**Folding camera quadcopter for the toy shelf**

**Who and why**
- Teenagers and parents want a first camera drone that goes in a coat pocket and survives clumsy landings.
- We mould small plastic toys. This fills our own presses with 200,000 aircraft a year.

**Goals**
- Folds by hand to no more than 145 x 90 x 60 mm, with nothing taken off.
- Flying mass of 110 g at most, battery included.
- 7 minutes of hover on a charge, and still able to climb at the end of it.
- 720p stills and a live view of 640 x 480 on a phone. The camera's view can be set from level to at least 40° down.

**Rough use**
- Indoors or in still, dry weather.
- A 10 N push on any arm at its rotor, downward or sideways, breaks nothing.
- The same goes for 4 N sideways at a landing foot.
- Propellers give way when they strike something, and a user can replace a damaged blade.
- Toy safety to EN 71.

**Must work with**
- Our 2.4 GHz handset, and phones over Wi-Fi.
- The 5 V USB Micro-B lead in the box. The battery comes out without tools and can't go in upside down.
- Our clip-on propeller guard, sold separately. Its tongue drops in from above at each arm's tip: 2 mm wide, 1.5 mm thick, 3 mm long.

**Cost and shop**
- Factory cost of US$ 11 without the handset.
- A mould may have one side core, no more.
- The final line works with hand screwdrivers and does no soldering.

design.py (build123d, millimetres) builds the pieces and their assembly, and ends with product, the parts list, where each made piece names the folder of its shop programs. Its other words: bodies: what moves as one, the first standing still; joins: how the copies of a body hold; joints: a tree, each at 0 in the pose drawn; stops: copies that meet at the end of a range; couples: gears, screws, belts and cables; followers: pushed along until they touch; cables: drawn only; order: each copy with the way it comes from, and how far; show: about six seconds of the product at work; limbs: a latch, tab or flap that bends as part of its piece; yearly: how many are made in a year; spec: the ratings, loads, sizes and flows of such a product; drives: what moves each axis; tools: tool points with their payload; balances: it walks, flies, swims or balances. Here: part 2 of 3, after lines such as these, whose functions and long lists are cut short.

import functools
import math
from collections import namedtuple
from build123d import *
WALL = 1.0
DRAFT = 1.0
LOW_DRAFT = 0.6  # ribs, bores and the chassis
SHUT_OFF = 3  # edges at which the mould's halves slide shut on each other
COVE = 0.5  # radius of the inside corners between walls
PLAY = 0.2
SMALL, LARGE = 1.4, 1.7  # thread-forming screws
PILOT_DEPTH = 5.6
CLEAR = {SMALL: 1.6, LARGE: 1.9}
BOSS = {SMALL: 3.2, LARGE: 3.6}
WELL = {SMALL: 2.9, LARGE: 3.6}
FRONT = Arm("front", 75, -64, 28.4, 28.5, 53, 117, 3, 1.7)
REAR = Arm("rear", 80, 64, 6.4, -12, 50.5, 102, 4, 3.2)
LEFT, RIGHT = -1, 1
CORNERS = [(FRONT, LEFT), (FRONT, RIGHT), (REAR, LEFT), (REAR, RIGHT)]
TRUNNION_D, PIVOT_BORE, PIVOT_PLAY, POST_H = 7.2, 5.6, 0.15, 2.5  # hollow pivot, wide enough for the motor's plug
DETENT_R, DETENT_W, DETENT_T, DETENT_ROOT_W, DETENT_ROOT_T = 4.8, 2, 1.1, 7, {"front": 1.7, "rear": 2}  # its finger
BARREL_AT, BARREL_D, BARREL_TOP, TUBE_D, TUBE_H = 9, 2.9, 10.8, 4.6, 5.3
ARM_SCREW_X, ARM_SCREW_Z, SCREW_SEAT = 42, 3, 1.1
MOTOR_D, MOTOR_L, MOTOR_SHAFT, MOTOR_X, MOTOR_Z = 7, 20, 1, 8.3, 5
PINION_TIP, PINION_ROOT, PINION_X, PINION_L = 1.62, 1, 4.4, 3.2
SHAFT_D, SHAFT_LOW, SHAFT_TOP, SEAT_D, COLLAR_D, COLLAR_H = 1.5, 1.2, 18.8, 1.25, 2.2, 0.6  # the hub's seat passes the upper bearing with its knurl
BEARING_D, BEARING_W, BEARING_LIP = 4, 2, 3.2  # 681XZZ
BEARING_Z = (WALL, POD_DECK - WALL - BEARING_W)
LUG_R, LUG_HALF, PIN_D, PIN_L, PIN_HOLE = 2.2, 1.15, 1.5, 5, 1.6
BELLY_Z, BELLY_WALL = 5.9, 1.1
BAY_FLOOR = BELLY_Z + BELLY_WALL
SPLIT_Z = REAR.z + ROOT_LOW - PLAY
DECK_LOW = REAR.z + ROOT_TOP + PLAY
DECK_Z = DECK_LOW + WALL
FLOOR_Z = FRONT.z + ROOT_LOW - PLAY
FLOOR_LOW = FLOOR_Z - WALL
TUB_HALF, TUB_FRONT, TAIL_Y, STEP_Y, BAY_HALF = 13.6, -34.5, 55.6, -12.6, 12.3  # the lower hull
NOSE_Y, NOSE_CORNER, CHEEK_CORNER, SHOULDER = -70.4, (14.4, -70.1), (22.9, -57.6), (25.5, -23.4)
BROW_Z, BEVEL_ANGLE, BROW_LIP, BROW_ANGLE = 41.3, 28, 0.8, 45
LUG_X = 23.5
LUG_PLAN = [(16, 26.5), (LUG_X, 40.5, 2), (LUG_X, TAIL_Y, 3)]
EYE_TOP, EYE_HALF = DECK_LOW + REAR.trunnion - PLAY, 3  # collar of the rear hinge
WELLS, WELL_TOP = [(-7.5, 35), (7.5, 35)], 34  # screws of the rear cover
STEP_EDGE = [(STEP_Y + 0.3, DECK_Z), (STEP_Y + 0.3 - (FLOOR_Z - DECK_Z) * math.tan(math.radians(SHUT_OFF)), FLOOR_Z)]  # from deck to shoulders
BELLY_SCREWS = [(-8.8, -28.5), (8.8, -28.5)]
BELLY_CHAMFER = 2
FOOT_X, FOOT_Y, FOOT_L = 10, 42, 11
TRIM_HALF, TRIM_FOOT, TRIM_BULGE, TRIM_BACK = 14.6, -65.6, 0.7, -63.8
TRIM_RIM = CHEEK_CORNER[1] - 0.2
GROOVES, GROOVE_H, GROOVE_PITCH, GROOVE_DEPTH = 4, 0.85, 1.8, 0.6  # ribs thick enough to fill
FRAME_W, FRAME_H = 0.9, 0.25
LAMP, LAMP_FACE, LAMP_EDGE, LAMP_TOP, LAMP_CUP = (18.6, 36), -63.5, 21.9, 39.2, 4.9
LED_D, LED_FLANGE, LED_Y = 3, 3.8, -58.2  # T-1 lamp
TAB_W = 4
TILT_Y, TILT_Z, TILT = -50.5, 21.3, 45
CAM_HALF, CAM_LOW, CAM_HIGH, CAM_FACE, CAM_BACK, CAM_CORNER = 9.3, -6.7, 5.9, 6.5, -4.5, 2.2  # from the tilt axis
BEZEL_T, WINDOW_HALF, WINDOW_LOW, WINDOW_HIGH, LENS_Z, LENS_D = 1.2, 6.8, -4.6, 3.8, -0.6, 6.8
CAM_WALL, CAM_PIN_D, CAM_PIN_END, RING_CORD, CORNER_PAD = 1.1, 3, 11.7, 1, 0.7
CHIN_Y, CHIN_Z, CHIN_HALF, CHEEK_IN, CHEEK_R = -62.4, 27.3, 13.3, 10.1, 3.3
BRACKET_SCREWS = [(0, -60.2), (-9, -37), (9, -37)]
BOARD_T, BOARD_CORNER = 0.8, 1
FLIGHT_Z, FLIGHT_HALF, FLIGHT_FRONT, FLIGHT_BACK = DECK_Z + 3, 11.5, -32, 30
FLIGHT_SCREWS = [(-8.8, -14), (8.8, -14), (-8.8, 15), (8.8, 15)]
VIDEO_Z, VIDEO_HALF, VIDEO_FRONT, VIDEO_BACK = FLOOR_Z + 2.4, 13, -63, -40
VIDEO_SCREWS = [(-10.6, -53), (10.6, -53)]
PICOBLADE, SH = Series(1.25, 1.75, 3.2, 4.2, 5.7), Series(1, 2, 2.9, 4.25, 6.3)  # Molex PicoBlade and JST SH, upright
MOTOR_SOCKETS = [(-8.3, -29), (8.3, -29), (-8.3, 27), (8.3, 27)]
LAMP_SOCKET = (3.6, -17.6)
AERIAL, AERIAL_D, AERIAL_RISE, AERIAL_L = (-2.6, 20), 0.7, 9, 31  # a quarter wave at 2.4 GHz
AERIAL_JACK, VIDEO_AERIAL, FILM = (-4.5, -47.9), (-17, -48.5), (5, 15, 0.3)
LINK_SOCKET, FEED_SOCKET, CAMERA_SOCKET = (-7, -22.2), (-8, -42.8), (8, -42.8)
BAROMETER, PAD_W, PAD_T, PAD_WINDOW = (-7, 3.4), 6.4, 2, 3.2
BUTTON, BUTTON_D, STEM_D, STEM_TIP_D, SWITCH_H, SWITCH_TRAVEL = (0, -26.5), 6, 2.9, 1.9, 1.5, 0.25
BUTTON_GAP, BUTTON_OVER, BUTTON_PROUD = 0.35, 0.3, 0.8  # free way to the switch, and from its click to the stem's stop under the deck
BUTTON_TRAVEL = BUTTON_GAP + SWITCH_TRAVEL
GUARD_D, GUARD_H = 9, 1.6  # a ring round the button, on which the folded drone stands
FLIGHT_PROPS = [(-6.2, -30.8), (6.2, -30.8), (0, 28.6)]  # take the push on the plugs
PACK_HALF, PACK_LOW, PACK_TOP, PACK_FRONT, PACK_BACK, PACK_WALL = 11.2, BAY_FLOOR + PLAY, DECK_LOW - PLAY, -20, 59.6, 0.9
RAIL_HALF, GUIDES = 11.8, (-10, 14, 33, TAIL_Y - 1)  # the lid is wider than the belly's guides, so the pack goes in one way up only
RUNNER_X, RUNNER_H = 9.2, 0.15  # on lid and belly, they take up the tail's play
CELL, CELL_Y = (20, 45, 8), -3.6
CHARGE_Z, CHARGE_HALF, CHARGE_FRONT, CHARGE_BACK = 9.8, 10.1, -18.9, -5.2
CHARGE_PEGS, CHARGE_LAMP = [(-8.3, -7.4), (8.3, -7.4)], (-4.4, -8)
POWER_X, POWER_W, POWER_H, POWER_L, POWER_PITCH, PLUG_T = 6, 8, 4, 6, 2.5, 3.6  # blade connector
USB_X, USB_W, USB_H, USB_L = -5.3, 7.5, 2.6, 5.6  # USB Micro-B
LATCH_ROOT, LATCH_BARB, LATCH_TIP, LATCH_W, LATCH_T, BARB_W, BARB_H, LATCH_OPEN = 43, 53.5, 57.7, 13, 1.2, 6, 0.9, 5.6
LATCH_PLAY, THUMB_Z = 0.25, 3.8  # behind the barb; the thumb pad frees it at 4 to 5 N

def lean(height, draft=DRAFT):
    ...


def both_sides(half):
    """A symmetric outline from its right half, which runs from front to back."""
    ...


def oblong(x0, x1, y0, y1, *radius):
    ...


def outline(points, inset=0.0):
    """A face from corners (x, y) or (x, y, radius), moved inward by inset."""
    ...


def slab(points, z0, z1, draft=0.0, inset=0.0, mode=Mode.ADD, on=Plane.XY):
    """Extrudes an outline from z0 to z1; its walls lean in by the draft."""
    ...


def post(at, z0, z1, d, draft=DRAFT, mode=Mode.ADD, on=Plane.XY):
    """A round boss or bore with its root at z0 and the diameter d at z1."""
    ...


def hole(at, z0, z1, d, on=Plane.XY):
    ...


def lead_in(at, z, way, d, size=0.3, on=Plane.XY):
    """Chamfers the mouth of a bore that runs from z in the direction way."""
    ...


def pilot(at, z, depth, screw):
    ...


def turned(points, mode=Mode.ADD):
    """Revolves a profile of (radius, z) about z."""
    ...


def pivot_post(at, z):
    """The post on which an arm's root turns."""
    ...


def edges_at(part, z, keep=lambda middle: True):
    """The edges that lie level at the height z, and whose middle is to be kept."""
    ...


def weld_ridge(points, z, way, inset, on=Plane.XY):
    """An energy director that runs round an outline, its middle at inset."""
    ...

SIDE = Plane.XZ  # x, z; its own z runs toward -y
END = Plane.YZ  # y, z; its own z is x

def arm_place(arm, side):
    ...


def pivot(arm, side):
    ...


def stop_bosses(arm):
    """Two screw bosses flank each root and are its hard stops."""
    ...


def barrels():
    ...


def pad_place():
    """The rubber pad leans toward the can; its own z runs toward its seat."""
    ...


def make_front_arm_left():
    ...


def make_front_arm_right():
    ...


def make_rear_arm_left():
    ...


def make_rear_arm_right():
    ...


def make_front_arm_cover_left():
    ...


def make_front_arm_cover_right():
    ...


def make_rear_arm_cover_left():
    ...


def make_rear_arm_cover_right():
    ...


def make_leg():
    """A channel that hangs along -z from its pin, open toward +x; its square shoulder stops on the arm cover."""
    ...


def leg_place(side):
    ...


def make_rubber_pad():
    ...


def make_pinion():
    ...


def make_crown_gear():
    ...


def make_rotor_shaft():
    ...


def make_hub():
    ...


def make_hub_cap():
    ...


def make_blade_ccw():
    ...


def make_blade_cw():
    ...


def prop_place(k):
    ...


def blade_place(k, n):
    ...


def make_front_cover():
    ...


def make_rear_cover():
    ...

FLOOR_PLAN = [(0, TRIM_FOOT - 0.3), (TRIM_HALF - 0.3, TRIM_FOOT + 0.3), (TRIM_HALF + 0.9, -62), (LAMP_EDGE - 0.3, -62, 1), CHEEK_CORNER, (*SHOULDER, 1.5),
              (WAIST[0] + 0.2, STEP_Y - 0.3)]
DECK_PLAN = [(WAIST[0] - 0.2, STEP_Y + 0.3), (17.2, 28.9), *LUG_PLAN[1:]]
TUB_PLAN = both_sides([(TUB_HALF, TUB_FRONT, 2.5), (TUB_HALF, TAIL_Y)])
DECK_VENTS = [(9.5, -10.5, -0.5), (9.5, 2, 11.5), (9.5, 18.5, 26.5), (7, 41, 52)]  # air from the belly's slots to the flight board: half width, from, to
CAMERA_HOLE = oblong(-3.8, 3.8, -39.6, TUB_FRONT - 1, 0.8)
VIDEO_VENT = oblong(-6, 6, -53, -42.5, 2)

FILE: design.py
def tub_room(inset=0.0, mode=Mode.ADD):
    """The room over the deck, between the walls that carry the shoulders."""
    slab(both_sides([(TUB_HALF, TUB_FRONT, 2.5), (TUB_HALF, 70)]), FLOOR_Z, DECK_Z, LOW_DRAFT, inset, mode)


def make_chassis():
    with BuildPart() as chassis:
        slab(TUB_PLAN, FLOOR_Z, SPLIT_Z, LOW_DRAFT)
        slab(both_sides(FLOOR_PLAN), FLOOR_LOW, FLOOR_Z)
        slab([*STEP_EDGE, (70, FLOOR_Z), (70, DECK_Z)], -30, 30, mode=Mode.SUBTRACT, on=END)
        slab(both_sides(DECK_PLAN), DECK_LOW, DECK_Z)
        tub_room(WALL + 0.1, Mode.SUBTRACT)
        slab(both_sides([(BAY_HALF + 0.05, TUB_FRONT + 1.3, 1.3), (BAY_HALF + 0.05, 70)]), SPLIT_Z, DECK_LOW, LOW_DRAFT, mode=Mode.SUBTRACT)  # battery bay
        # Coves where the tub's walls meet the shoulders' floor, and the deck from above and from below
        on_tub = lambda p: abs(p.X) < TUB_HALF + 0.1 and TUB_FRONT - 0.1 < p.Y < TAIL_Y - 1
        fillet(edges_at(chassis, FLOOR_LOW, on_tub), COVE)
        fillet(edges_at(chassis, DECK_Z, lambda p: abs(p.X) < TUB_HALF - WALL and p.Y < STEP_Y), COVE)
        fillet(edges_at(chassis, DECK_LOW, on_tub), COVE)
        for side in (LEFT, RIGHT):
            # Rear hinge: a collar bears the trunnion, and a rim inside the cover's skirt ties it to both screw bosses. The detent's finger comes through the deck.
            x, y = pivot(REAR, side)
            post((x, y), DECK_Z, EYE_TOP, TRUNNION_D + PLAY + 2.4)
            slab(oblong(x, side * LUG_X, y - EYE_HALF, y + EYE_HALF), DECK_Z, EYE_TOP, DRAFT)
            rim = [(18.3, 33.4), (LUG_X - 1.12, 41), (LUG_X - 1.12, 53), (LUG_X - 2.3, 53), (LUG_X - 2.3, 41.3), (17.3, 34)]
            slab([(side * u, v) for u, v in rim], DECK_Z, EYE_TOP, DRAFT)
            hole((x, y), DECK_LOW, EYE_TOP, TRUNNION_D + PLAY)
            lead_in((x, y), DECK_LOW, 1, TRUNNION_D + PLAY, 0.3)
            slab(oblong(side * 11, side * 15, y - 4, y + 4), SPLIT_Z, DECK_LOW, LOW_DRAFT, mode=Mode.SUBTRACT)
            slab(oblong(side * (PACK_HALF + 0.1), x - side * (DETENT_R - 0.18), y - 2.7, y + 2.7), DECK_LOW, EYE_TOP, mode=Mode.SUBTRACT)
            pivot_post(pivot(FRONT, side), FLOOR_Z)
            # Lips that locate the two top covers
            for y0, y1 in ((-8, 2), (14, 24)):
                edge = lambda y: DECK_PLAN[0][0] + (DECK_PLAN[1][0] - DECK_PLAN[0][0]) * (y - DECK_PLAN[0][1]) / (DECK_PLAN[1][1] - DECK_PLAN[0][1]) - WALL - 0.15
                slab([(side * edge(y0), y0), (side * edge(y1), y1), (side * (edge(y1) - WALL), y1), (side * (edge(y0) - WALL), y0)], DECK_Z, DECK_Z + 1.3, 5)
            slab([(side * x, y) for x, y in ((21.9, -54), (22.5, -46), (21.5, -46), (20.9, -54))], FLOOR_Z, FLOOR_Z + 1.3, 5)
            slab(oblong(side * (LAMP[0] - TAB_W / 2 - 0.1), side * (LAMP[0] + TAB_W / 2 + 0.1), CHEEK_CORNER[1] - 1.3, CHEEK_CORNER[1] - 0.1), FLOOR_LOW,
                 FLOOR_Z, mode=Mode.SUBTRACT)
            # Fingers that close the camera's bearings
            slab(oblong(side * (CHEEK_IN + 0.1), side * (CAM_PIN_END + 0.1), TILT_Y - CAM_PIN_D / 2, TILT_Y + CAM_PIN_D / 2), FLOOR_LOW,
                 TILT_Z + CAM_PIN_D / 2 + 0.1, LOW_DRAFT)
        slab(oblong(-6, 6, TILT_Y - CAM_RIM, TILT_Y - CAM_RIM + 1.1), FLOOR_LOW, TILT_Z + CAM_HIGH - 0.03, LOW_DRAFT)  # the camera stops level on this rib
        for x, y in stop_bosses(REAR):
            post((x, y), DECK_LOW, SPLIT_Z, BOSS[LARGE])
            slab(oblong(math.copysign(TUB_HALF - 0.7, x), x, y - 0.55, y + 0.55), DECK_LOW, SPLIT_Z + 0.3, LOW_DRAFT)
            pilot((x, y), SPLIT_Z, PILOT_DEPTH, LARGE)
        for at in BELLY_SCREWS:
            post(at, DECK_LOW, SPLIT_Z, BOSS[LARGE])
            pilot(at, SPLIT_Z, PILOT_DEPTH, LARGE)
        for at in stop_bosses(FRONT):
            hole(at, FLOOR_LOW, FLOOR_Z, CLEAR[LARGE])
        for at in BRACKET_SCREWS:
            hole(at, FLOOR_LOW, FLOOR_Z, CLEAR[SMALL])
        for at in WELLS:
            post(at, DECK_Z, WELL_TOP, WELL[LARGE] + 2 * WALL)
            post(at, DECK_LOW, WELL_TOP - WALL, WELL[LARGE], mode=Mode.SUBTRACT)
            hole(at, DECK_LOW, WELL_TOP, CLEAR[LARGE])
        for places, low, top in ((FLIGHT_SCREWS, DECK_Z, FLIGHT_Z), (VIDEO_SCREWS, FLOOR_Z, VIDEO_Z)):
            for at in places:
                post(at, low, top, BOSS[SMALL])
                pilot(at, top, low - WALL - top, SMALL)
        for opening in (CAMERA_HOLE, VIDEO_VENT):
            slab(opening, FLOOR_LOW, FLOOR_Z, mode=Mode.SUBTRACT)
        slab(oblong(POWER_X - POWER_W / 2, POWER_X + POWER_W / 2, PACK_FRONT - PLUG_T, PACK_FRONT + 4.2), DECK_LOW, DECK_Z, inset=-PLAY, mode=Mode.SUBTRACT)
        hole(BUTTON, DECK_LOW, DECK_Z, STEM_TIP_D + 0.3)
        for at in FLIGHT_PROPS:
            post(at, DECK_Z, FLIGHT_Z, 1.6)
        for half, y0, y1 in DECK_VENTS:
            slab(oblong(-half, half, y0, y1, 2), DECK_LOW, DECK_Z, mode=Mode.SUBTRACT)
    return chassis.part


def belly_tray(inset=0.0, mode=Mode.ADD):
    """The belly as a solid, or the room in it, which is open toward the tail."""
    shrink = lean(FLOOR_Z - SPLIT_Z, LOW_DRAFT) + 1.2 * inset
    back = TAIL_Y - 0.1 + (3 if inset else 0)
    front = TUB_FRONT + 0.15 * inset  # keeps the sloping wall as thick as the others
    top = both_sides([(TUB_HALF, front, 2.5), (TUB_HALF, back + lean(SPLIT_Z - BELLY_Z, SHUT_OFF))])
    bottom = both_sides([(TUB_HALF - 0.1, front + BELLY_CHAMFER * (1 - inset / 4.5), 2.5), (TUB_HALF - 0.1, back)])
    loft([Plane.XY.offset(BELLY_Z + inset * BELLY_WALL / WALL) * outline(bottom, shrink), Plane.XY.offset(SPLIT_Z) * outline(top, shrink)], ruled=True, mode=mode)


def runner(side, z, way):
    """A low pad with a ramp at each end, at the mouth of the battery bay."""
    slab([(TAIL_Y - 8, z), (TAIL_Y - 7, z + way * RUNNER_H), (TAIL_Y - 1.5, z + way * RUNNER_H), (TAIL_Y - 0.5, z)], side * (RUNNER_X - 0.8),
         side * (RUNNER_X + 0.8), on=END)


def make_belly_cover():
    with BuildPart() as belly:
        belly_tray()
        for side in (LEFT, RIGHT):  # lower jaws of the rear hinges
            slab([(side * x, *rest) for x, *rest in ((BAY_HALF + 0.5, 29), (19, 33, 2), *LUG_PLAN[1:], (BAY_HALF + 0.5, TAIL_Y))], SPLIT_Z - WALL, SPLIT_Z)
        fillet(edges_at(belly, SPLIT_Z - WALL, lambda p: abs(p.X) < TUB_HALF - 0.1 and 30 < p.Y < TAIL_Y - 1), COVE)
        for side in (LEFT, RIGHT):
            pivot_post(pivot(REAR, side), SPLIT_Z)
            for y in (39.5, 48):
                slab([(side * (BAY_HALF + 0.5), BELLY_Z + 0.6), (side * 21, SPLIT_Z - WALL), (side * (BAY_HALF + 0.5), SPLIT_Z - WALL)], -y - 0.6, -y + 0.6,
                     on=SIDE)
        belly_tray(WALL, Mode.SUBTRACT)
        fillet(edges_at(belly, BAY_FLOOR, lambda p: p.Y < TAIL_Y - 1), COVE)
        for side in (LEFT, RIGHT):
            foot = lambda length, width: outline(oblong(side * FOOT_X - width / 2, side * FOOT_X + width / 2, FOOT_Y - length / 2, FOOT_Y + length / 2,
                                                        width / 2 - 0.05))
            loft([foot(FOOT_L / 2, 1.3), Plane.XY.offset(BELLY_Z) * foot(FOOT_L, 1.8)], ruled=True)
            slab(oblong(side * 8, side * (BAY_HALF + 0.4), PACK_FRONT - 1.3, PACK_FRONT - 0.05), BAY_FLOOR, SPLIT_Z - 0.8)  # battery stop
            for y in GUIDES:
                slab(oblong(side * (PACK_HALF + 0.05), side * (BAY_HALF + 0.4), y - 0.6, y + 0.6), BAY_FLOOR, SPLIT_Z, LOW_DRAFT)
            runner(side, BAY_FLOOR, 1)
        post(BUTTON, BELLY_Z, BELLY_Z - GUARD_H, GUARD_D + 2.4)
        post(BUTTON, BELLY_Z - GUARD_H, BELLY_Z, GUARD_D, mode=Mode.SUBTRACT)
        for at in stop_bosses(REAR):
            hole(at, SPLIT_Z - WALL, SPLIT_Z, CLEAR[LARGE])
        for at in BELLY_SCREWS:
            post(at, BELLY_Z + WALL / 2, SPLIT_Z, WELL[LARGE] + 2 * WALL)
            post(at, BELLY_Z, SPLIT_Z - WALL, WELL[LARGE], mode=Mode.SUBTRACT)
            hole(at, BELLY_Z, SPLIT_Z, CLEAR[LARGE])
        hole(BUTTON, BELLY_Z, BAY_FLOOR, BUTTON_D + 0.3)
        for at in WELLS:  # with the battery out, a driver reaches the rear cover's screws
            hole(at, BELLY_Z, BAY_FLOOR, WELL[LARGE])
        with BuildSketch(Plane.XY.offset(BELLY_Z)):
            with Locations((0, -3), (0, 21)), GridLocations(3.2, 0, 7, 1):
                SlotOverall(20, 1.4, rotation=90)
            with Locations((0, LATCH_BARB + LATCH_PLAY - 1.5)):
                Rectangle(BARB_W + 1, 3)  # catch of the battery latch
        extrude(amount=BELLY_WALL, mode=Mode.SUBTRACT)
    return belly.part


def make_power_button():
    seat, shoulder, top = BAY_FLOOR, DECK_LOW - BUTTON_TRAVEL - BUTTON_OVER, FLIGHT_Z - SWITCH_H - BUTTON_GAP
    r, stem, tip = BUTTON_D / 2, STEM_D / 2, STEM_TIP_D / 2
    with BuildPart() as button:
        turned([(0, BELLY_Z - BUTTON_PROUD), (r - 0.04, BELLY_Z - BUTTON_PROUD, 0.4), (r, seat), (r + 0.7, seat), (r + 0.7, seat + 0.9), (stem + 0.1, seat + 0.9),
                (stem, shoulder), (tip, shoulder), (tip - 0.03, top - 0.2), (tip - 0.23, top), (0, top)])
    return button.part


# ---------------------------------------------------------------- Nose trim
def grille(back=0.0, half=TRIM_HALF, mode=Mode.ADD):
    """The trim's bowed face, which leans back toward the chin."""
    faces = []
    for z, y, bulge in ((FLOOR_Z, TRIM_FOOT, TRIM_BULGE), (BROW_Z, NOSE_CORNER[1] + 0.3, 0.3)):
        a, b = (-half, y + back, z), (half, y + back, z)
        faces.append(Face(Wire([Edge.make_three_point_arc(a, (0, y + back - bulge, z), b),
                                *Wire.make_polygon([b, (half, -50, z), (-half, -50, z), a], close=False).edges()])))
    return loft(faces, ruled=True, mode=mode)


def trim_gap(mode=Mode.ADD):
    """Between the lamp blocks the trim is shallow."""
    slab(oblong(-TRIM_HALF + 0.9, TRIM_HALF - 0.9, FLOOR_Z - 1, BROW_Z + 1), -TRIM_RIM, -TRIM_BACK, SHUT_OFF, mode=mode, on=SIDE)


def trim_pocket(side, mode=Mode.ADD):
    """Cores out the corner over a lamp."""
    slab(oblong(side * (TRIM_HALF - 2), side * (LAMP[0] - 1.6), LAMP[1] + 2.4, BROW_Z - 1.1), -TRIM_RIM, -LAMP_FACE - 1.6, DRAFT, mode=mode, on=SIDE)


def make_nose_trim():
    back, middle = TRIM_RIM, (FLOOR_Z + BROW_Z) / 2
    with BuildPart() as grooves:
        for k in range(GROOVES):
            z = middle + (k - (GROOVES - 1) / 2) * GROOVE_PITCH
            slab(oblong(-TRIM_HALF + 1, TRIM_HALF - 1, z - GROOVE_H / 2, z + GROOVE_H / 2, 0.4), 75, 60, on=SIDE)
        grille(GROOVE_DEPTH, mode=Mode.SUBTRACT)
    with BuildPart() as panel:  # the ribs lie sunk in a frame
        slab(oblong(-TRIM_HALF + FRAME_W, TRIM_HALF - FRAME_W, FLOOR_Z + FRAME_W, BROW_Z - FRAME_W, 0.5), 75, 60, on=SIDE)
        grille(FRAME_H, mode=Mode.SUBTRACT)
    with BuildPart() as pocket:
        grille(GROOVE_DEPTH + 1.1)
        slab(oblong(-TRIM_HALF + 1.2, TRIM_HALF - 1.2, FLOOR_Z + 1.1, BROW_Z - 1.1), -back, 75, DRAFT, mode=Mode.INTERSECT, on=SIDE)
    with BuildPart() as trim:
        grille()
        for side in (LEFT, RIGHT):
            slab(oblong(side * (TRIM_HALF - 1), side * (LAMP_EDGE + 0.1), FLOOR_Z - 0.1, LAMP_TOP, 0.8), -back, -LAMP_FACE, DRAFT, on=SIDE)
            top = [(side * (TRIM_HALF - 1), NOSE_CORNER[1] + 0.6), (side * (TRIM_HALF - 0.2), NOSE_CORNER[1] + 0.6),
                   (side * (CHEEK_CORNER[0] - 0.5), back - 0.3), (side * (CHEEK_CORNER[0] - 0.5), back), (side * (TRIM_HALF - 1), back)]
            foot = [(side * (TRIM_HALF - 1), LAMP_FACE - 3), (side * (TRIM_HALF - 0.2), LAMP_FACE - 3), (side * (LAMP_EDGE - 0.6), LAMP_FACE + 0.8),
                    (side * (LAMP_EDGE - 0.3), back), (side * (TRIM_HALF - 1), back)]
            loft([Plane.XY.offset(LAMP_TOP - 0.5) * outline(foot), Plane.XY.offset(BROW_Z) * outline(top)], ruled=True)
        slab(oblong(-30, 30, FLOOR_Z, BROW_Z), -back, 75, LOW_DRAFT, mode=Mode.INTERSECT, on=SIDE)
        trim_gap(Mode.SUBTRACT)
        add(pocket.part, mode=Mode.SUBTRACT)
        add(grooves.part, mode=Mode.SUBTRACT)
        add(panel.part, mode=Mode.SUBTRACT)
        for side in (LEFT, RIGHT):
            at = (side * LAMP[0], LAMP[1])
            post(at, -LAMP_FACE, -LAMP_FACE - 2.2, LAMP_CUP - 0.8, 10, Mode.SUBTRACT, SIDE)
            post(at, -LAMP_FACE + 6, -LAMP_FACE, LAMP_CUP, DRAFT, Mode.SUBTRACT, SIDE)
            hole(at, -back, -LAMP_FACE, LED_D + 0.06, SIDE)
            hole(at, -back, -LED_Y + 1, LED_FLANGE + 0.3, SIDE)
            trim_pocket(side, Mode.SUBTRACT)
            slab(oblong(at[0] - TAB_W / 2, at[0] + TAB_W / 2, FLOOR_LOW + 0.1, FLOOR_Z + 0.5), -back, -back + WALL, on=SIDE)  # tab into the floor
    return trim.part


# ---------------------------------------------------------------- Camera
CAMERA_PLAN = oblong(-CAM_HALF, CAM_HALF, CAM_LOW, CAM_HIGH, CAM_CORNER)
WINDOW = oblong(-WINDOW_HALF, WINDOW_HALF, WINDOW_LOW, WINDOW_HIGH, 1)
CAM_RIM = CAM_FACE - BEZEL_T
SENSOR_FACE, SENSOR_T = CAM_RIM - 1, 2


CHIN_PLAN = oblong(-CHIN_HALF, CHIN_HALF, CHIN_Y, TUB_FRONT - COVE, 1)


def trunnion_slots(mode=Mode.ADD):
    """The camera's pins drop into these from above."""
    r, end = CAM_PIN_D / 2 + 0.1, CAM_PIN_END + 0.15
    foot = r * math.tan(math.radians(45 - SHUT_OFF / 2))
    mouth = foot + lean(FLOOR_LOW - TILT_Z + r, SHUT_OFF)
    with BuildPart() as slots:
        slab([(TILT_Y - mouth, FLOOR_LOW), (TILT_Y - foot, TILT_Z - r, r - 0.03), (TILT_Y + foot, TILT_Z - r, r - 0.03), (TILT_Y + mouth, FLOOR_LOW)], -20, 20,
             on=END)
        slab(oblong(-end - 0.12, end + 0.12, -70, -30), FLOOR_LOW, TILT_Z - r, LOW_DRAFT, mode=Mode.INTERSECT)
    add(slots.part, mode=mode)


def make_camera_bracket():
    top, low = CHIN_Z + WALL, TILT_Z - CHEEK_R
    stop = Vector(-CAM_BACK, CAM_LOW + 0.8).rotate(Axis.Z, TILT) + Vector(TILT_Y, TILT_Z + 0.05)
    with BuildPart() as cheeks:
        slab([(TILT_Y - CHEEK_R - 0.4, top), (TILT_Y - CHEEK_R - 0.2, low, 1.5), (TILT_Y + CHEEK_R + 2, low, 3), (-40.5, TILT_Z), (-40, top)], 0, 20, on=END)
        slab([(CHEEK_IN - 0.08, top), (CHEEK_IN + 0.04, low), (CHIN_HALF - 0.4, low), (CHIN_HALF - 0.25, top)], 30, 70, mode=Mode.INTERSECT, on=SIDE)
        slab(oblong(CHEEK_IN - 3.6, CHEEK_IN + 1, stop.X, stop.X + 1.5), top, stop.Y, LOW_DRAFT)  # stop for the tilt
        mirror(about=Plane.YZ)
    with BuildPart() as bracket:
        slab(CHIN_PLAN, FLOOR_LOW, CHIN_Z, 2)
        slab(CHIN_PLAN, FLOOR_LOW, top, 2, WALL, Mode.SUBTRACT)
        for at in BRACKET_SCREWS:
            post(at, top, FLOOR_LOW, BOSS[SMALL])
            pilot(at, FLOOR_LOW, -3.5, SMALL)
        slab(both_sides([(CHEEK_IN - 0.05, TILT_Y - CAM_FACE - 0.3), (CHEEK_IN - 0.05, stop.X + 0.3), (4, stop.X + 0.3), (4, TUB_FRONT - 2)]), CHIN_Z, top,
             mode=Mode.SUBTRACT)
        add(cheeks.part)
        trunnion_slots(Mode.SUBTRACT)
        slab(both_sides([(CHEEK_IN - 0.08, top - WALL / 2), (CHEEK_IN + 0.42, top)]), -TILT_Y - 3, -TILT_Y + 3, mode=Mode.SUBTRACT, on=SIDE)  # leads the rings in
    return bracket.part


def make_camera_case():
    """Its own origin lies on the tilt axis."""
    with BuildPart() as case:
        slab(CAMERA_PLAN, 0, CAM_RIM, LOW_DRAFT, on=SIDE)
        slab(CAMERA_PLAN, 0, CAM_BACK, LOW_DRAFT, on=SIDE)
        for side in (LEFT, RIGHT):
            post((0, 0), side * (CAM_HALF - 0.5), side * (CAM_PIN_END - 0.3), CAM_PIN_D, 0, on=END)
            post((0, 0), side * (CAM_PIN_END - 0.3), side * CAM_PIN_END, CAM_PIN_D - 0.6, 45, on=END)
        slab(CAMERA_PLAN, CAM_RIM, CAM_BACK + WALL, LOW_DRAFT, CAM_WALL, Mode.SUBTRACT, SIDE)
        for side in (LEFT, RIGHT):  # ribs behind the sensor
            slab(oblong(side * 6, side * (CAM_HALF - 0.5), LENS_Z - 0.55, LENS_Z + 0.55), CAM_BACK + WALL / 2, SENSOR_FACE - SENSOR_T, LOW_DRAFT, on=SIDE)
        slab(oblong(-3.6, 3.6, 0.4, 3.8, 0.8), CAM_BACK, CAM_BACK + WALL, mode=Mode.SUBTRACT, on=SIDE)  # the lead's plug passes here
    return case.part


def make_camera_bezel():
    with BuildPart() as bezel:
        slab(CAMERA_PLAN, CAM_RIM, CAM_FACE, 3, 0.15, on=SIDE)
        slab(CAMERA_PLAN, CAM_RIM, SENSOR_FACE, inset=CAM_WALL + 0.06, on=SIDE)
        slab(WINDOW, CAM_FACE, SENSOR_FACE, 3, mode=Mode.SUBTRACT, on=SIDE)
        for side in (LEFT, RIGHT):  # pads in the window's corners
            for z, way in ((WINDOW_LOW, 1), (WINDOW_HIGH, -1)):
                slab(oblong(side * (WINDOW_HALF + 0.1), side * (WINDOW_HALF - CORNER_PAD), z - way * 0.1, z + way * CORNER_PAD), SENSOR_FACE, CAM_FACE, on=SIDE)
        weld_ridge(CAMERA_PLAN, CAM_RIM, -1, CAM_WALL / 2 + 0.05, SIDE)
    return bezel.part


# ---------------------------------------------------------------- Battery module
PACK_PLAN = oblong(-PACK_HALF, PACK_HALF, PACK_FRONT, PACK_BACK, 1)
PACK_ROOM = oblong(-PACK_HALF, PACK_HALF, PACK_FRONT, PACK_BACK, PACK_WALL + COVE + 0.15)  # set in by the wall, it has coved corners
GRIPS = [PACK_BACK - 1.2, PACK_BACK - 3]  # ribs on the tail, which stands out of the bay
LID_Z, PACK_FLOOR, CHARGE_TOP = PACK_TOP - WALL, PACK_LOW + PACK_WALL, CHARGE_Z + BOARD_T
PORTS = [(POWER_X, POWER_W, POWER_H), (USB_X, USB_W, USB_H)]


def port_sides(x, width, z, gap=0.0):
    """A socket's notch in the case's front wall widens toward the lid."""
    half = width / 2 + 0.12 + lean(z - CHARGE_TOP, SHUT_OFF) - gap
    return x - half, x + half


def pack_ports(mode=Mode.ADD):
    for x, width, _ in PORTS:
        slab(oblong(*port_sides(x, width, LID_Z), PACK_FRONT - 2, PACK_FRONT + PACK_WALL + 1), LID_Z, CHARGE_TOP - 0.1, SHUT_OFF, mode=mode)

def make_battery_case():
    half = LATCH_W / 2
    with BuildPart() as case:
        slab(PACK_PLAN, LID_Z, PACK_LOW, LOW_DRAFT)
        slab(PACK_ROOM, LID_Z, PACK_FLOOR, LOW_DRAFT, PACK_WALL, Mode.SUBTRACT)
        fillet(edges_at(case, PACK_FLOOR), COVE)
        pack_ports(Mode.SUBTRACT)
        for at in CHARGE_PEGS:
            post(at, PACK_FLOOR, CHARGE_Z, 3, 0)
            post(at, CHARGE_Z, CHARGE_TOP + 0.6, 1.4, 0)
        slab(oblong(-0.9, 0.1, PACK_FRONT + 0.5, PACK_FRONT + 6), PACK_FLOOR, CHARGE_Z)
        # The cell lies flat between the walls, a bulkhead under its leads and two stops, with 1 mm over it to swell
        inner = PACK_HALF - PACK_WALL / 2
        slab(oblong(-inner, inner, CELL_Y - 1.35, CELL_Y - 0.25), PACK_FLOOR, PACK_FLOOR + CELL[2] - 2.4, LOW_DRAFT)
        for side in (LEFT, RIGHT):
            slab(oblong(side * (half + 1), side * inner, CELL_Y + CELL[1] + 0.25, CELL_Y + CELL[1] + 1.35), PACK_FLOOR, PACK_FLOOR + CELL[2] - 2.4, LOW_DRAFT)
            x, y = CHARGE_PEGS[1]
            slab(oblong(side * x, side * inner, y - 1.5, CELL_Y - 1), PACK_FLOOR, CHARGE_Z)
            for y in GRIPS:
                post((side * (PACK_HALF - 0.1), y), LID_Z, PACK_LOW, 0.8, LOW_DRAFT)
        # Latch: a tongue in the floor, with a barb and a thumb pad
        slab([(-half - 1, LATCH_ROOT), (-half, LATCH_ROOT), (-half, LATCH_TIP), (half, LATCH_TIP), (half, LATCH_ROOT), (half + 1, LATCH_ROOT),
              (half + 1, LATCH_TIP + 0.9), (-half - 1, LATCH_TIP + 0.9)], PACK_LOW, PACK_FLOOR + COVE, mode=Mode.SUBTRACT)
        slab([(LATCH_ROOT - 0.5, PACK_FLOOR), (LATCH_ROOT, PACK_LOW + LATCH_T), (LATCH_TIP, PACK_LOW + LATCH_T), (LATCH_TIP, PACK_FLOOR)], -half, half, on=END)
        slab([(LATCH_BARB - 2.2, PACK_LOW), (LATCH_BARB - 0.4, PACK_LOW - BARB_H), (LATCH_BARB, PACK_LOW - BARB_H), (LATCH_BARB, PACK_LOW)], -BARB_W / 2,
             BARB_W / 2, on=END)
        slab(oblong(-half, half, LATCH_TIP - 1.8, LATCH_TIP), PACK_LOW, THUMB_Z, 3)
    return case.part


def make_battery_lid():
    y = pivot(REAR, RIGHT)[1]
    rails = [(RAIL_HALF, PACK_FRONT, 0.4), (RAIL_HALF, y - 6), (PACK_HALF + 0.1, y - 3.5), (PACK_HALF + 0.1, y + 3.5), (RAIL_HALF, y + 6), (RAIL_HALF, PACK_BACK, 1)]
    with BuildPart() as lid:
        slab(PACK_ROOM, LID_Z, LID_Z - 0.9, inset=PACK_WALL + 0.06)
        slab(PACK_PLAN, LID_Z, LID_Z - 0.9, inset=PACK_WALL + WALL + 0.06, mode=Mode.SUBTRACT)
        slab(oblong(-RAIL_HALF, RAIL_HALF, CHARGE_BACK - 1, CELL_Y + CELL[1] + 2), LID_Z, LID_Z - 0.9, mode=Mode.SUBTRACT)  # no rim over the cell
        slab(both_sides(rails), LID_Z, PACK_TOP, 3)  # waisted where the detents' fingers swing
        weld_ridge(PACK_PLAN, LID_Z, -1, PACK_WALL / 2)
        for side in (LEFT, RIGHT):
            runner(side, PACK_TOP, 1)
        for y in GRIPS:
            slab(oblong(-LATCH_W / 2, LATCH_W / 2, y - 0.45, y + 0.45), PACK_TOP, PACK_TOP + 0.7, 8)
        for x, width, height in PORTS:
            tongue = lambda z, draft: oblong(*port_sides(x, width, z, 0.15), PACK_FRONT + 0.05 + draft, PACK_FRONT + PACK_WALL + 0.3 - draft)
            loft([Plane.XY.offset(z) * outline(tongue(z, lean(LID_Z - z, LOW_DRAFT))) for z in (LID_Z, CHARGE_TOP + height + 0.1)], ruled=True)
        for at in CHARGE_PEGS:
            post(at, LID_Z, CHARGE_TOP, 3.5)
            hole(at, CHARGE_TOP, LID_Z - 1, 1.5)
        slab(oblong(-2, 2, LATCH_TIP - 2.2, LATCH_TIP - 1), LID_Z, PACK_LOW + LATCH_T + 1.5, LOW_DRAFT)  # keeps the latch from being pressed too far
        hole(CHARGE_LAMP, LID_Z, PACK_TOP, 1.5)  # the charger's lamp shows here
    return lid.part


# ---------------------------------------------------------------- Boards
def board(half, front, back, holes):
    with BuildPart() as pcb:
        slab(oblong(-half, half, front, back, BOARD_CORNER), 0, BOARD_T)
        for at in holes:
            hole(at, 0, BOARD_T, CLEAR[SMALL])
    return pcb.part


def make_flight_board():
    return board(FLIGHT_HALF, FLIGHT_FRONT, FLIGHT_BACK, FLIGHT_SCREWS)


def make_video_board():
    return board(VIDEO_HALF, VIDEO_FRONT, VIDEO_BACK, VIDEO_SCREWS)


def make_charge_board():
    return board(CHARGE_HALF, CHARGE_FRONT, CHARGE_BACK, CHARGE_PEGS)


def square(width):
    return oblong(-width / 2, width / 2, -width / 2, width / 2, 0.5)


def make_barometer_pad():
    with BuildPart() as pad:
        slab(square(PAD_W), 0, PAD_T)
    return pad.part


def make_barometer_collar():
    with BuildPart() as collar:
        slab(square(PAD_W), 0, PAD_T)
        slab(square(PAD_WINDOW), 0, PAD_T, mode=Mode.SUBTRACT)
    return collar.part


# ---------------------------------------------------------------- Bought parts
def make_screw(d, length):
    with BuildPart() as screw:
        turned([(0, -length), (0.1 * d, -length), (d / 2, 0.8 * d - length), (d / 2, 0), (0.95 * d, 0), (0.95 * d, 0.45 * d), (0.67 * d, 0.83 * d),
                (0, 0.83 * d)])
        for x, y in ((0.5, 0.1), (0.1, 0.5)):
            slab(oblong(-x * d, x * d, -y * d, y * d), 0.4 * d, d, mode=Mode.SUBTRACT)
    return screw.part


def make_ring(bore, outside, width):
    with BuildPart() as ring:
        turned(oblong(bore / 2, outside / 2, 0, width))
    return ring.part


def make_motor():
    """Can and brush cap; the front face is at z = 0 and the shaft points to -z."""
    r = MOTOR_D / 2
    with BuildPart() as motor:
        turned([(MOTOR_SHAFT / 2 + 0.02, 0), (r, 0, 0.3), (r, MOTOR_L, 0.2), (0, MOTOR_L), (0, MOTOR_L - 2), (MOTOR_SHAFT / 2 + 0.02, MOTOR_L - 2)])
    return motor.part


def make_motor_shaft():
    with BuildPart() as shaft:
        post((0, 0), PINION_X - MOTOR_X, MOTOR_L - 2.05, MOTOR_SHAFT, 0)
    return shaft.part


def make_leg_pin():
    r = PIN_D / 2
    with BuildPart() as pin:
        turned([(0, 0), (r - 0.15, 0), (r, 0.15), (r, PIN_L - 0.15), (r - 0.15, PIN_L), (0, PIN_L)])
    return pin.part


def make_led():
    with BuildPart() as led:
        turned([(0, 0), (LED_FLANGE / 2, 0), (LED_FLANGE / 2, 1), (LED_D / 2, 1), (LED_D / 2, 5.16, 1.45), (0, 5.16)])
        for side in (LEFT, RIGHT):
            slab(oblong(side, side * 1.5, -0.25, 0.25), 0, -4)
    return led.part


def make_o_ring(bore):
    with BuildPart() as ring:
        Torus((bore + RING_CORD) / 2, RING_CORD / 2)
    return ring.part


def make_camera_module():
    with BuildPart() as module:
        slab(CAMERA_PLAN, SENSOR_FACE, SENSOR_FACE - SENSOR_T, inset=CAM_WALL + PLAY, on=SIDE)
        slab(oblong(-4.3, 4.3, LENS_Z - 4.2, LENS_Z + 4.2), SENSOR_FACE - SENSOR_T, -1.5, on=SIDE)
        slab([(x, z, 2.2) for x, z, _ in WINDOW], SENSOR_FACE, CAM_FACE - 0.5, inset=0.2, on=SIDE)
        hole((0, LENS_Z), CAM_FACE, 1, LENS_D + 0.05, SIDE)
    return module.part


def make_lens():
    r = LENS_D / 2
    with BuildPart() as lens:
        turned([(0, 1), (r, 1), (r, CAM_FACE - 0.5), (1.6, CAM_FACE, 4), (0, CAM_FACE)])
    return lens.part


def socket_plan(poles, series):
    half = (poles * series.pitch + series.ends) / 2
    return oblong(-half, half, -series.width / 2, series.width / 2)


def make_socket(poles, series=PICOBLADE):
    with BuildPart() as socket:
        slab(socket_plan(poles, series), 0, series.height)
        slab(socket_plan(poles, series), 1, series.height, inset=0.45, mode=Mode.SUBTRACT)
        slab(oblong(-0.5, 0.5, 0, series.width), 2, series.height, mode=Mode.SUBTRACT)  # key way
    return socket.part


def make_plug(poles, series=PICOBLADE):
    with BuildPart() as plug:
        slab(socket_plan(poles, series), 1, series.height, inset=0.44)
        slab([(x, math.copysign(1.3, y)) for x, y in socket_plan(poles, series)], series.height, series.mated)
        slab(oblong(-0.4, 0.4, 0, series.width / 2), 2.2, series.height)
    return plug.part


def power_blades(clear=0.0, mode=Mode.ADD):
    for k in (-1, 0, 1):
        x, z = POWER_X + k * POWER_PITCH, CHARGE_TOP + POWER_H / 2
        slab(oblong(x - 0.3, x + 0.3, z - 1.2, z + 1.2), -PACK_FRONT + 0.3, -PACK_FRONT - 4, inset=-clear, mode=mode, on=SIDE)


def make_battery_plug():
    with BuildPart() as plug:
        slab(oblong(POWER_X - POWER_W / 2, POWER_X + POWER_W / 2, PACK_FRONT - PLUG_T, PACK_FRONT - 0.3), CHARGE_TOP, FLIGHT_Z)
        power_blades()
    return plug.part


def make_battery_socket():
    with BuildPart() as socket:
        slab(oblong(POWER_X - POWER_W / 2, POWER_X + POWER_W / 2, PACK_FRONT + 0.1, PACK_FRONT + POWER_L), CHARGE_TOP, CHARGE_TOP + POWER_H)
        power_blades(0.02, Mode.SUBTRACT)
    return socket.part


def make_usb_socket():
    shell = oblong(USB_X - USB_W / 2, USB_X + USB_W / 2, CHARGE_TOP, CHARGE_TOP + USB_H, 0.6)
    with BuildPart() as socket:
        slab(shell, -PACK_FRONT - 0.1, -PACK_FRONT - USB_L, on=SIDE)
        slab(shell, -PACK_FRONT, -PACK_FRONT - 3.6, inset=0.3, mode=Mode.SUBTRACT, on=SIDE)
        slab(oblong(USB_X - 2.5, USB_X + 2.5, CHARGE_TOP + 1.4, CHARGE_TOP + 2), -PACK_FRONT - 0.9, -PACK_FRONT - 3.6, on=SIDE)
    return socket.part


def make_wire_aerial():
    with BuildPart() as aerial:
        with BuildLine(END) as path:
            FilletPolyline((0, 0), (0, AERIAL_RISE), (AERIAL_RISE - AERIAL_L, AERIAL_RISE), radius=3)
        with BuildSketch():
            Circle(AERIAL_D / 2)
        sweep(path=path.line)
    return aerial.part


def make_film_aerial():
    with BuildPart() as aerial:
        Box(*FILM, align=(Align.CENTER, Align.CENTER, Align.MIN))
    return aerial.part


def make_cell():
    with BuildPart() as cell:
        slab(oblong(-CELL[0] / 2, CELL[0] / 2, 0, CELL[2], 1.5), 0, -CELL[1], on=SIDE)
    return cell.part


def make_switch():
    with BuildPart() as switch:
        slab(oblong(-2.6, 2.6, -2.6, 2.6, 1), 0, -1.1)
        hole((0, 0), -0.4, -1.1, 2.1)
    return switch.part


def make_switch_plunger():
    with BuildPart() as plunger:
        post((0, 0), -0.4 - SWITCH_TRAVEL, -SWITCH_H, 2, 0)
    return plunger.part


# ---------------------------------------------------------------- Places
def from_below(at, z):
    return Location((*at, z), (180, 0, 0))


def motor_place(arm, side, x=MOTOR_X):
    return arm_place(arm, side) * Location((x, 0, MOTOR_Z), (0, 90, 0)) * Rot(0, 0, 180)


HOME, CAMERA = Location(), Location((0, TILT_Y, TILT_Z))
FLIGHT_TOP, VIDEO_TOP = FLIGHT_Z + BOARD_T, VIDEO_Z + BOARD_T
# Plugs that are alike have like pins: two poles for the motors, three for the lamps, four for the link, and another series for the camera
TWO_POLE = [Location((x, y, FLIGHT_TOP), (0, 0, 180 * (x > 0))) for x, y in MOTOR_SOCKETS]
THREE_POLE = Location((*LAMP_SOCKET, FLIGHT_TOP), (0, 0, 180))
FOUR_POLE = [Location((*LINK_SOCKET, FLIGHT_TOP)), Location((*FEED_SOCKET, VIDEO_TOP))]
CAMERA_PORT = Location((*CAMERA_SOCKET, VIDEO_TOP))
ARM_SCREWS = [arm_place(*corner) * from_below(at, z - SCREW_SEAT) for corner in CORNERS
              for at, z in [*((at, TUBE_H) for at in barrels()), ((ARM_SCREW_X, 0), ARM_SCREW_Z)]]
BOARD_SCREWS = [Location((*at, z)) for places, z in ((FLIGHT_SCREWS, FLIGHT_TOP), (VIDEO_SCREWS, VIDEO_TOP), (BRACKET_SCREWS, FLOOR_Z)) for at in places]
SHELL_SCREWS = [from_below(at, z - WALL) for places, z in ((WELLS, WELL_TOP), (stop_bosses(FRONT), FLOOR_Z), (stop_bosses(REAR) + BELLY_SCREWS, SPLIT_Z))
                for at in places]
BEARINGS = [arm_place(*corner) * Pos(0, 0, z) for corner in CORNERS for z in BEARING_Z]

if __name__ == "__main__":
    leg, pin, hub, cap, ccw, cw = make_leg(), make_leg_pin(), make_hub(), make_hub_cap(), make_blade_ccw(), make_blade_cw()
    motor, motor_shaft, pinion, crown, shaft = make_motor(), make_motor_shaft(), make_pinion(), make_crown_gear(), make_rotor_shaft()
    outer_ring, inner_ring, pad = make_ring(2.5, BEARING_D, BEARING_W), make_ring(SHAFT_D, 2.4, BEARING_W), make_rubber_pad()
    short_screw, arm_screw, shell_screw = make_screw(SMALL, 4), make_screw(SMALL, 5), make_screw(LARGE, 6)
    socket2, plug2, socket4, plug4, led, ring = make_socket(2), make_plug(2), make_socket(4), make_plug(4), make_led(), make_o_ring(CAM_PIN_D)
    assembly = Compound(children=[
        HOME * make_chassis(),  # Chassis-1
        HOME * make_front_cover(),  # Front cover-1
        HOME * make_rear_cover(),  # Rear cover-1
        HOME * make_belly_cover(),  # Belly cover-1
        HOME * make_nose_trim(),  # Nose trim-1
        *[Location((side * LAMP[0], LED_Y, LAMP[1]), (90, 0, 0)) * led for side in (LEFT, RIGHT)],  # Lamp
        HOME * make_camera_bracket(),  # Camera bracket-1
        CAMERA * make_camera_case(),  # Camera case-1
        CAMERA * make_camera_bezel(),  # Camera bezel-1
        CAMERA * make_camera_module(),  # Camera module-1
        CAMERA * Location((0, 0, LENS_Z), (90, 0, 0)) * make_lens(),  # Lens-1
        *[CAMERA * Location((side * (CAM_HALF + CHEEK_IN) / 2, 0, 0), (0, 90, 0)) * ring for side in (LEFT, RIGHT)],  # Friction ring
        arm_place(FRONT, LEFT) * make_front_arm_left(),  # Front arm left-1
        arm_place(FRONT, RIGHT) * make_front_arm_right(),  # Front arm right-1
        arm_place(REAR, LEFT) * make_rear_arm_left(),  # Rear arm left-1
        arm_place(REAR, RIGHT) * make_rear_arm_right(),  # Rear arm right-1
        arm_place(FRONT, LEFT) * make_front_arm_cover_left(),  # Front arm cover left-1
        arm_place(FRONT, RIGHT) * make_front_arm_cover_right(),  # Front arm cover right-1
        arm_place(REAR, LEFT) * make_rear_arm_cover_left(),  # Rear arm cover left-1
        arm_place(REAR, RIGHT) * make_rear_arm_cover_right(),  # Rear arm cover right-1
        *[leg_place(side) * leg for side in (LEFT, RIGHT)],  # Leg
        *[leg_place(side) * Location((0, PIN_L / 2, 0), (90, 0, 0)) * pin for side in (LEFT, RIGHT)],  # Leg pin
        *[arm_place(*corner) * pad_place() * pad for corner in CORNERS],  # Rubber pad
        *[motor_place(*corner) * motor for corner in CORNERS],  # Motor
        *[motor_place(*corner) * motor_shaft for corner in CORNERS],  # Motor shaft
        *[motor_place(*corner, PINION_X) * pinion for corner in CORNERS],  # Pinion
        *[arm_place(*corner) * crown for corner in CORNERS],  # Crown gear
        *[arm_place(*corner) * shaft for corner in CORNERS],  # Rotor shaft
        *[place * outer_ring for place in BEARINGS],  # Bearing outer ring
        *[place * inner_ring for place in BEARINGS],  # Bearing inner ring
        *[prop_place(k) * hub for k in range(4)],  # Hub
        *[prop_place(k) * cap for k in range(4)],  # Hub cap
        *[blade_place(k, n) * ccw for k in (0, 3) for n in (0, 1)],  # Blade CCW
        *[blade_place(k, n) * cw for k in (1, 2) for n in (0, 1)],  # Blade CW
        Pos(0, 0, FLIGHT_Z) * make_flight_board(),  # Flight board-1
        Pos(0, 0, VIDEO_Z) * make_video_board(),  # Video board-1
        Pos(*BAROMETER, FLIGHT_TOP) * make_barometer_collar(),  # Barometer collar-1
        Pos(*BAROMETER, FLIGHT_TOP + PAD_T) * make_barometer_pad(),  # Barometer pad-1
        Pos(*AERIAL, FLIGHT_TOP) * make_wire_aerial(),  # Wire aerial-1
        Pos(*VIDEO_AERIAL, FLOOR_Z) * make_film_aerial(),  # Film aerial-1
        *[place * socket2 for place in TWO_POLE],  # Two-pole socket
        *[place * plug2 for place in TWO_POLE],  # Two-pole plug
        THREE_POLE * make_socket(3),  # Three-pole socket-1
        THREE_POLE * make_plug(3),  # Three-pole plug-1
        *[place * socket4 for place in FOUR_POLE],  # Four-pole socket
        *[place * plug4 for place in FOUR_POLE],  # Four-pole plug
        CAMERA_PORT * make_socket(4, SH),  # Camera socket-1
        CAMERA_PORT * make_plug(4, SH),  # Camera plug-1
        Pos(*BUTTON, FLIGHT_Z) * make_switch(),  # Power switch-1
        Pos(*BUTTON, FLIGHT_Z) * make_switch_plunger(),  # Switch plunger-1
        Pos(*BUTTON, 0) * make_power_button(),  # Power button-1
        HOME * make_battery_plug(),  # Battery plug-1
        HOME * make_battery_case(),  # Battery case-1
        HOME * make_battery_lid(),  # Battery lid-1
        Pos(0, CELL_Y, PACK_FLOOR) * make_cell(),  # Cell-1
        Pos(0, 0, CHARGE_Z) * make_charge_board(),  # Charge board-1
        HOME * make_battery_socket(),  # Battery socket-1
        HOME * make_usb_socket(),  # USB socket-1
        *[place * arm_screw for place in ARM_SCREWS],  # Arm screw
        *[place * short_screw for place in BOARD_SCREWS],  # Board screw
        *[place * shell_screw for place in SHELL_SCREWS],  # Shell screw
    ])

# ---------------------------------------------------------------- The product
UP, DOWN, AHEAD, BACK = [0, 0, 1], [0, 0, -1], [0, -1, 0], [0, 1, 0]
TAGS = [f"{arm.name} {'left' if side == LEFT else 'right'}" for arm, side in CORNERS]
GREY, BLACK = "#d9d9d9 plastic", "#262626 plastic"
MOTOR = "coreless DC motor 720, 7 x 20 mm, 3.7 V, 17,000 rpm/V, 0.54 ohm, 1 mm shaft, with plug, in pairs: one clockwise (red and blue leads), one anticlockwise (white and black)"
BEARING = "ball bearing 681XZZ 1.5 x 4 x 2"
SWITCH = "tact switch 5.2 x 5.2 x 1.5, 12 V 50 mA"
CAMERA_UNIT = "USB camera module, 720p stills, MJPEG live view 640 x 480 at 20 frames/s, 3.3 V 0.3 W, with M7 lens"
# At the rotor: 0.85 mN m at 1.65 A, and 1.16 mN m at the controller's limit of 2.2 A, from the motor, times 5, less 10% in the gears.
# A rotor carries its 25 g at about 6,200 rpm, 2.9 mN m and 1.3 A, with 0.9 W lost in the winding. At full throttle it lifts about 39 g
#   at 7,700 rpm on a full cell, 34 g at half charge and 30 g at 3.5 V; these are estimates.
ROTOR_THRUST, POD_KNOCK, LEG_KNOCK = 0.39, 10, 4  # N
ROTOR_RATED, ROTOR_PEAK, ROTOR_SPEED = 0.0038, 0.0052, 46200
STOWED = [(-58, 94, -94), (58, 94, -94), (74, 92, -95), (106, -92, 95)]  # angles of each hub and its two blades, before the arm folds


def moulded(name, finish, material="ABS"):
    return {name: {"folder": name.lower().replace(" ", "_"), "material": material, "finish": finish}}


def copies(name, *numbers):
    return [f"{name}-{n}" for n in numbers]


def put(names, way=None, travel=20):
    return {"put": [names] if isinstance(names, str) else names, **({"from": list(way), "travel": travel} if way else {})}


pieces = {
    **moulded("Chassis", GREY), **moulded("Front cover", GREY), **moulded("Rear cover", GREY), **moulded("Belly cover", GREY), **moulded("Power button", GREY),
    **moulded("Nose trim", "#101010 plastic"), **moulded("Camera bracket", GREY), **moulded("Camera case", BLACK), **moulded("Camera bezel", GREY),
    **{name: piece for tag in TAGS for kind in ("arm", "arm cover") for name, piece in moulded(tag.replace(" ", f" {kind} ").capitalize(), GREY).items()},
    **moulded("Leg", "#101010 plastic"), **moulded("Hub", BLACK), **moulded("Hub cap", "#383838 plastic"),
    **moulded("Blade CCW", "#383838 plastic", "PP"), **moulded("Blade CW", "#383838 plastic", "PP"),
    **moulded("Crown gear", "white plastic", "acetal (POM)"), **moulded("Pinion", "white plastic", "PA6"),
    **moulded("Battery case", GREY), **moulded("Battery lid", GREY),
    "Rotor shaft": {"folder": "rotor_shaft", "material": "stainless steel 304", "finish": "stainless steel"},
    "Flight board": {"folder": "flight_board", "material": "FR4", "finish": "green plastic"},
    "Video board": {"folder": "video_board", "material": "FR4", "finish": "green plastic"},
    "Charge board": {"folder": "charge_board", "material": "FR4", "finish": "green plastic"},
    "Barometer pad": {"folder": "barometer_pad", "material": "foam", "finish": "black foam"},
    "Barometer collar": {"folder": "barometer_collar", "material": "foam", "finish": "black foam"},
    "Rubber pad": {"folder": "rubber_pad", "material": "rubber NBR", "finish": "black rubber"},
    "Wire aerial": {"bought": "wire aerial 2.4 GHz, 31 mm", "material": "copper", "finish": "white plastic", "grams": 0.05},
    "Film aerial": {"bought": "self-adhesive Wi-Fi film aerial 15 x 5 with MHF III (W.FL) lead", "material": "copper", "finish": "black plastic", "grams": 0.2},
    "Motor": {"bought": MOTOR, "material": "steel", "finish": "nickel", "grams": 3.2},
    "Motor shaft": {"bought": MOTOR, "material": "steel", "finish": "steel", "grams": 0.13},
    "Bearing outer ring": {"bought": BEARING, "material": "steel", "finish": "steel", "grams": 0.09},
    "Bearing inner ring": {"bought": BEARING, "material": "steel", "finish": "steel", "grams": 0.04},
    "Leg pin": {"bought": "steel pin 1.5 x 5, knurled in the middle", "material": "steel", "finish": "nickel", "grams": 0.07},
    "Lamp": {"bought": "LED 3", "finish": "clear"},
    "Friction ring": {"bought": "ORING 3x1"},
    "Camera module": {"bought": CAMERA_UNIT, "material": "plastic", "finish": "#101010 plastic", "grams": 0.7},
    "Lens": {"bought": CAMERA_UNIT, "material": "glass", "finish": "#3c4a46 plastic", "grams": 0.3},
    "Two-pole socket": {"bought": "Molex PicoBlade 53047-0210 header, 2.5 A", "material": "PA6", "finish": "white plastic", "grams": 0.06},
    "Two-pole plug": {"bought": "Molex PicoBlade 51021-0200 plug, 2.5 A", "material": "PA6", "finish": "white plastic", "grams": 0.04},
    "Three-pole socket": {"bought": "Molex PicoBlade 53047-0310 header, 1 A", "material": "PA6", "finish": "white plastic", "grams": 0.09},
    "Three-pole plug": {"bought": "Molex PicoBlade 51021-0300 plug, 1 A", "material": "PA6", "finish": "white plastic", "grams": 0.05},
    "Four-pole socket": {"bought": "Molex PicoBlade 53047-0410 header, 1 A", "material": "PA6", "finish": "white plastic", "grams": 0.11},
    "Four-pole plug": {"bought": "Molex PicoBlade 51021-0400 plug, 1 A", "material": "PA6", "finish": "white plastic", "grams": 0.07},
    "Camera socket": {"bought": "JST SH BM04B-SRSS-TB header, 1 A", "material": "PA6", "finish": "white plastic", "grams": 0.1},
    "Camera plug": {"bought": "JST SH SHR-04V-S plug, 1 A", "material": "PA6", "finish": "white plastic", "grams": 0.05},
    "Power switch": {"bought": SWITCH, "material": "steel", "finish": "steel", "grams": 0.08},
    "Switch plunger": {"bought": SWITCH, "material": "brass", "finish": "brass", "grams": 0.02},
    "Battery plug": {"bought": "battery blade header, 3 poles at 2.5 mm, right angle, 10 A", "material": "PA6", "finish": "black plastic", "grams": 0.6},
    "Battery socket": {"bought": "battery blade socket, 3 poles at 2.5 mm, 10 A", "material": "PA6", "finish": "black plastic", "grams": 0.35},
    "USB socket": {"bought": "USB Micro-B socket, 5 V 1.8 A", "material": "steel", "finish": "nickel", "grams": 0.25},
    "Cell": {"bought": "LiPo pouch cell 802045, 3.7 V 650 mAh 20C, with protection circuit and thermistor", "material": "aluminium", "finish": "aluminium",
             "grams": 14},
    "Arm screw": {"bought": "TAPPING 1.4x5"},
    "Board screw": {"bought": "TAPPING 1.4x4"},
    "Shell screw": {"bought": "TAPPING 1.7x6"},
}
bodies = {
    "body": ["Chassis-1"],
    "camera": ["Camera case-1", "Camera bezel-1", "Camera module-1", "Lens-1", *copies("Friction ring", 1, 2)],
    "battery": ["Battery case-1", "Battery lid-1", "Cell-1", "Charge board-1", "Battery socket-1", "USB socket-1"],
    "button": ["Power button-1"],
    "plunger": ["Switch plunger-1"],
}
FLIGHT_SOCKETS = [*copies("Two-pole socket", 1, 2, 3, 4), "Three-pole socket-1", "Four-pole socket-1"]
VIDEO_SOCKETS = ["Four-pole socket-2", "Camera socket-1"]
joins = [
    ["Camera bezel-1", "Camera case-1", "weld"], ["Battery lid-1", "Battery case-1", "weld"],  # ultrasonic
    ["Lens-1", "Camera module-1", "glue"],  # screwed in, focused and locked with a drop by its maker
    # The cell lies on double-sided tape; foam and film are self-adhesive
    ["Cell-1", "Battery case-1", "glue"], ["Barometer collar-1", "Flight board-1", "glue"], ["Barometer pad-1", "Barometer collar-1", "glue"],
    ["Film aerial-1", "Chassis-1", "glue"],
    *([lamp, "Nose trim-1", "glue"] for lamp in copies("Lamp", 1, 2)),
    *([part, "Flight board-1", "solder"] for part in [*FLIGHT_SOCKETS, "Power switch-1", "Battery plug-1", "Wire aerial-1"]),
    *([part, "Video board-1", "solder"] for part in VIDEO_SOCKETS),
    *([part, "Charge board-1", "solder"] for part in ("Battery socket-1", "USB socket-1")),
    # The plugs hold by their friction locks and pull out by hand
    *([socket.replace("socket", "plug"), socket, "press"] for socket in FLIGHT_SOCKETS + VIDEO_SOCKETS),
]
joints = [
    {"name": "camera tilt", "type": "hinge", "on": "body", "moves": "camera", "at": [0, TILT_Y, TILT_Z], "axis": [1, 0, 0], "range": [0, TILT],
     "holds_by": ["Friction ring-1", "Camera bracket-1"]},
    {"name": "battery", "type": "slide", "on": "body", "moves": "battery", "at": [0, PACK_FRONT, CHARGE_TOP], "axis": BACK,
     "range": [0, PACK_BACK - PACK_FRONT], "comes_out": True,
     "after": {"battery latch": LATCH_OPEN}, "holds_by": ["battery latch", "Belly cover-1"]},
    {"name": "button", "type": "slide", "on": "body", "moves": "button", "at": [*BUTTON, BELLY_Z], "axis": UP, "range": [0, BUTTON_TRAVEL]},
    {"name": "switch", "type": "slide", "on": "body", "moves": "plunger", "at": [*BUTTON, FLIGHT_Z], "axis": UP, "range": [0, SWITCH_TRAVEL]},
]
stops = [
    {"joint": "camera tilt", "at": 0, "between": ["Camera case-1", "Chassis-1"]},
    {"joint": "camera tilt", "at": TILT, "between": ["Camera case-1", "Camera bracket-1"]},
    {"joint": "battery", "at": 0, "between": ["Battery case-1", "Belly cover-1"]},
    {"joint": "button", "at": 0, "between": ["Power button-1", "Belly cover-1"]},
    # The bottomed switch stops the button; under a hard push the board gives, and the stem's shoulder meets the deck
    {"joint": "button", "at": BUTTON_TRAVEL, "between": ["Power button-1", "Switch plunger-1"]},
]
limbs = [{"name": "battery latch", "of": "Battery case-1",
          "box": [[-LATCH_W / 2 - 0.4, LATCH_ROOT + 0.5, THUMB_Z - 0.5], [LATCH_W / 2 + 0.4, LATCH_TIP + 0.4, PACK_LOW + LATCH_T + 0.2]],
          "at": [0, LATCH_ROOT, PACK_LOW + LATCH_T / 2], "axis": [1, 0, 0], "range": [0, LATCH_OPEN]}]
followers = [{"joint": "switch", "between": ["Switch plunger-1", "Power button-1"], "toward": -1}]
couples, drives, cables, arm_groups, stow = [], [], [], [], {}
FLIGHT_MATED, VIDEO_MATED = FLIGHT_TOP + PICOBLADE.mated, VIDEO_TOP + PICOBLADE.mated
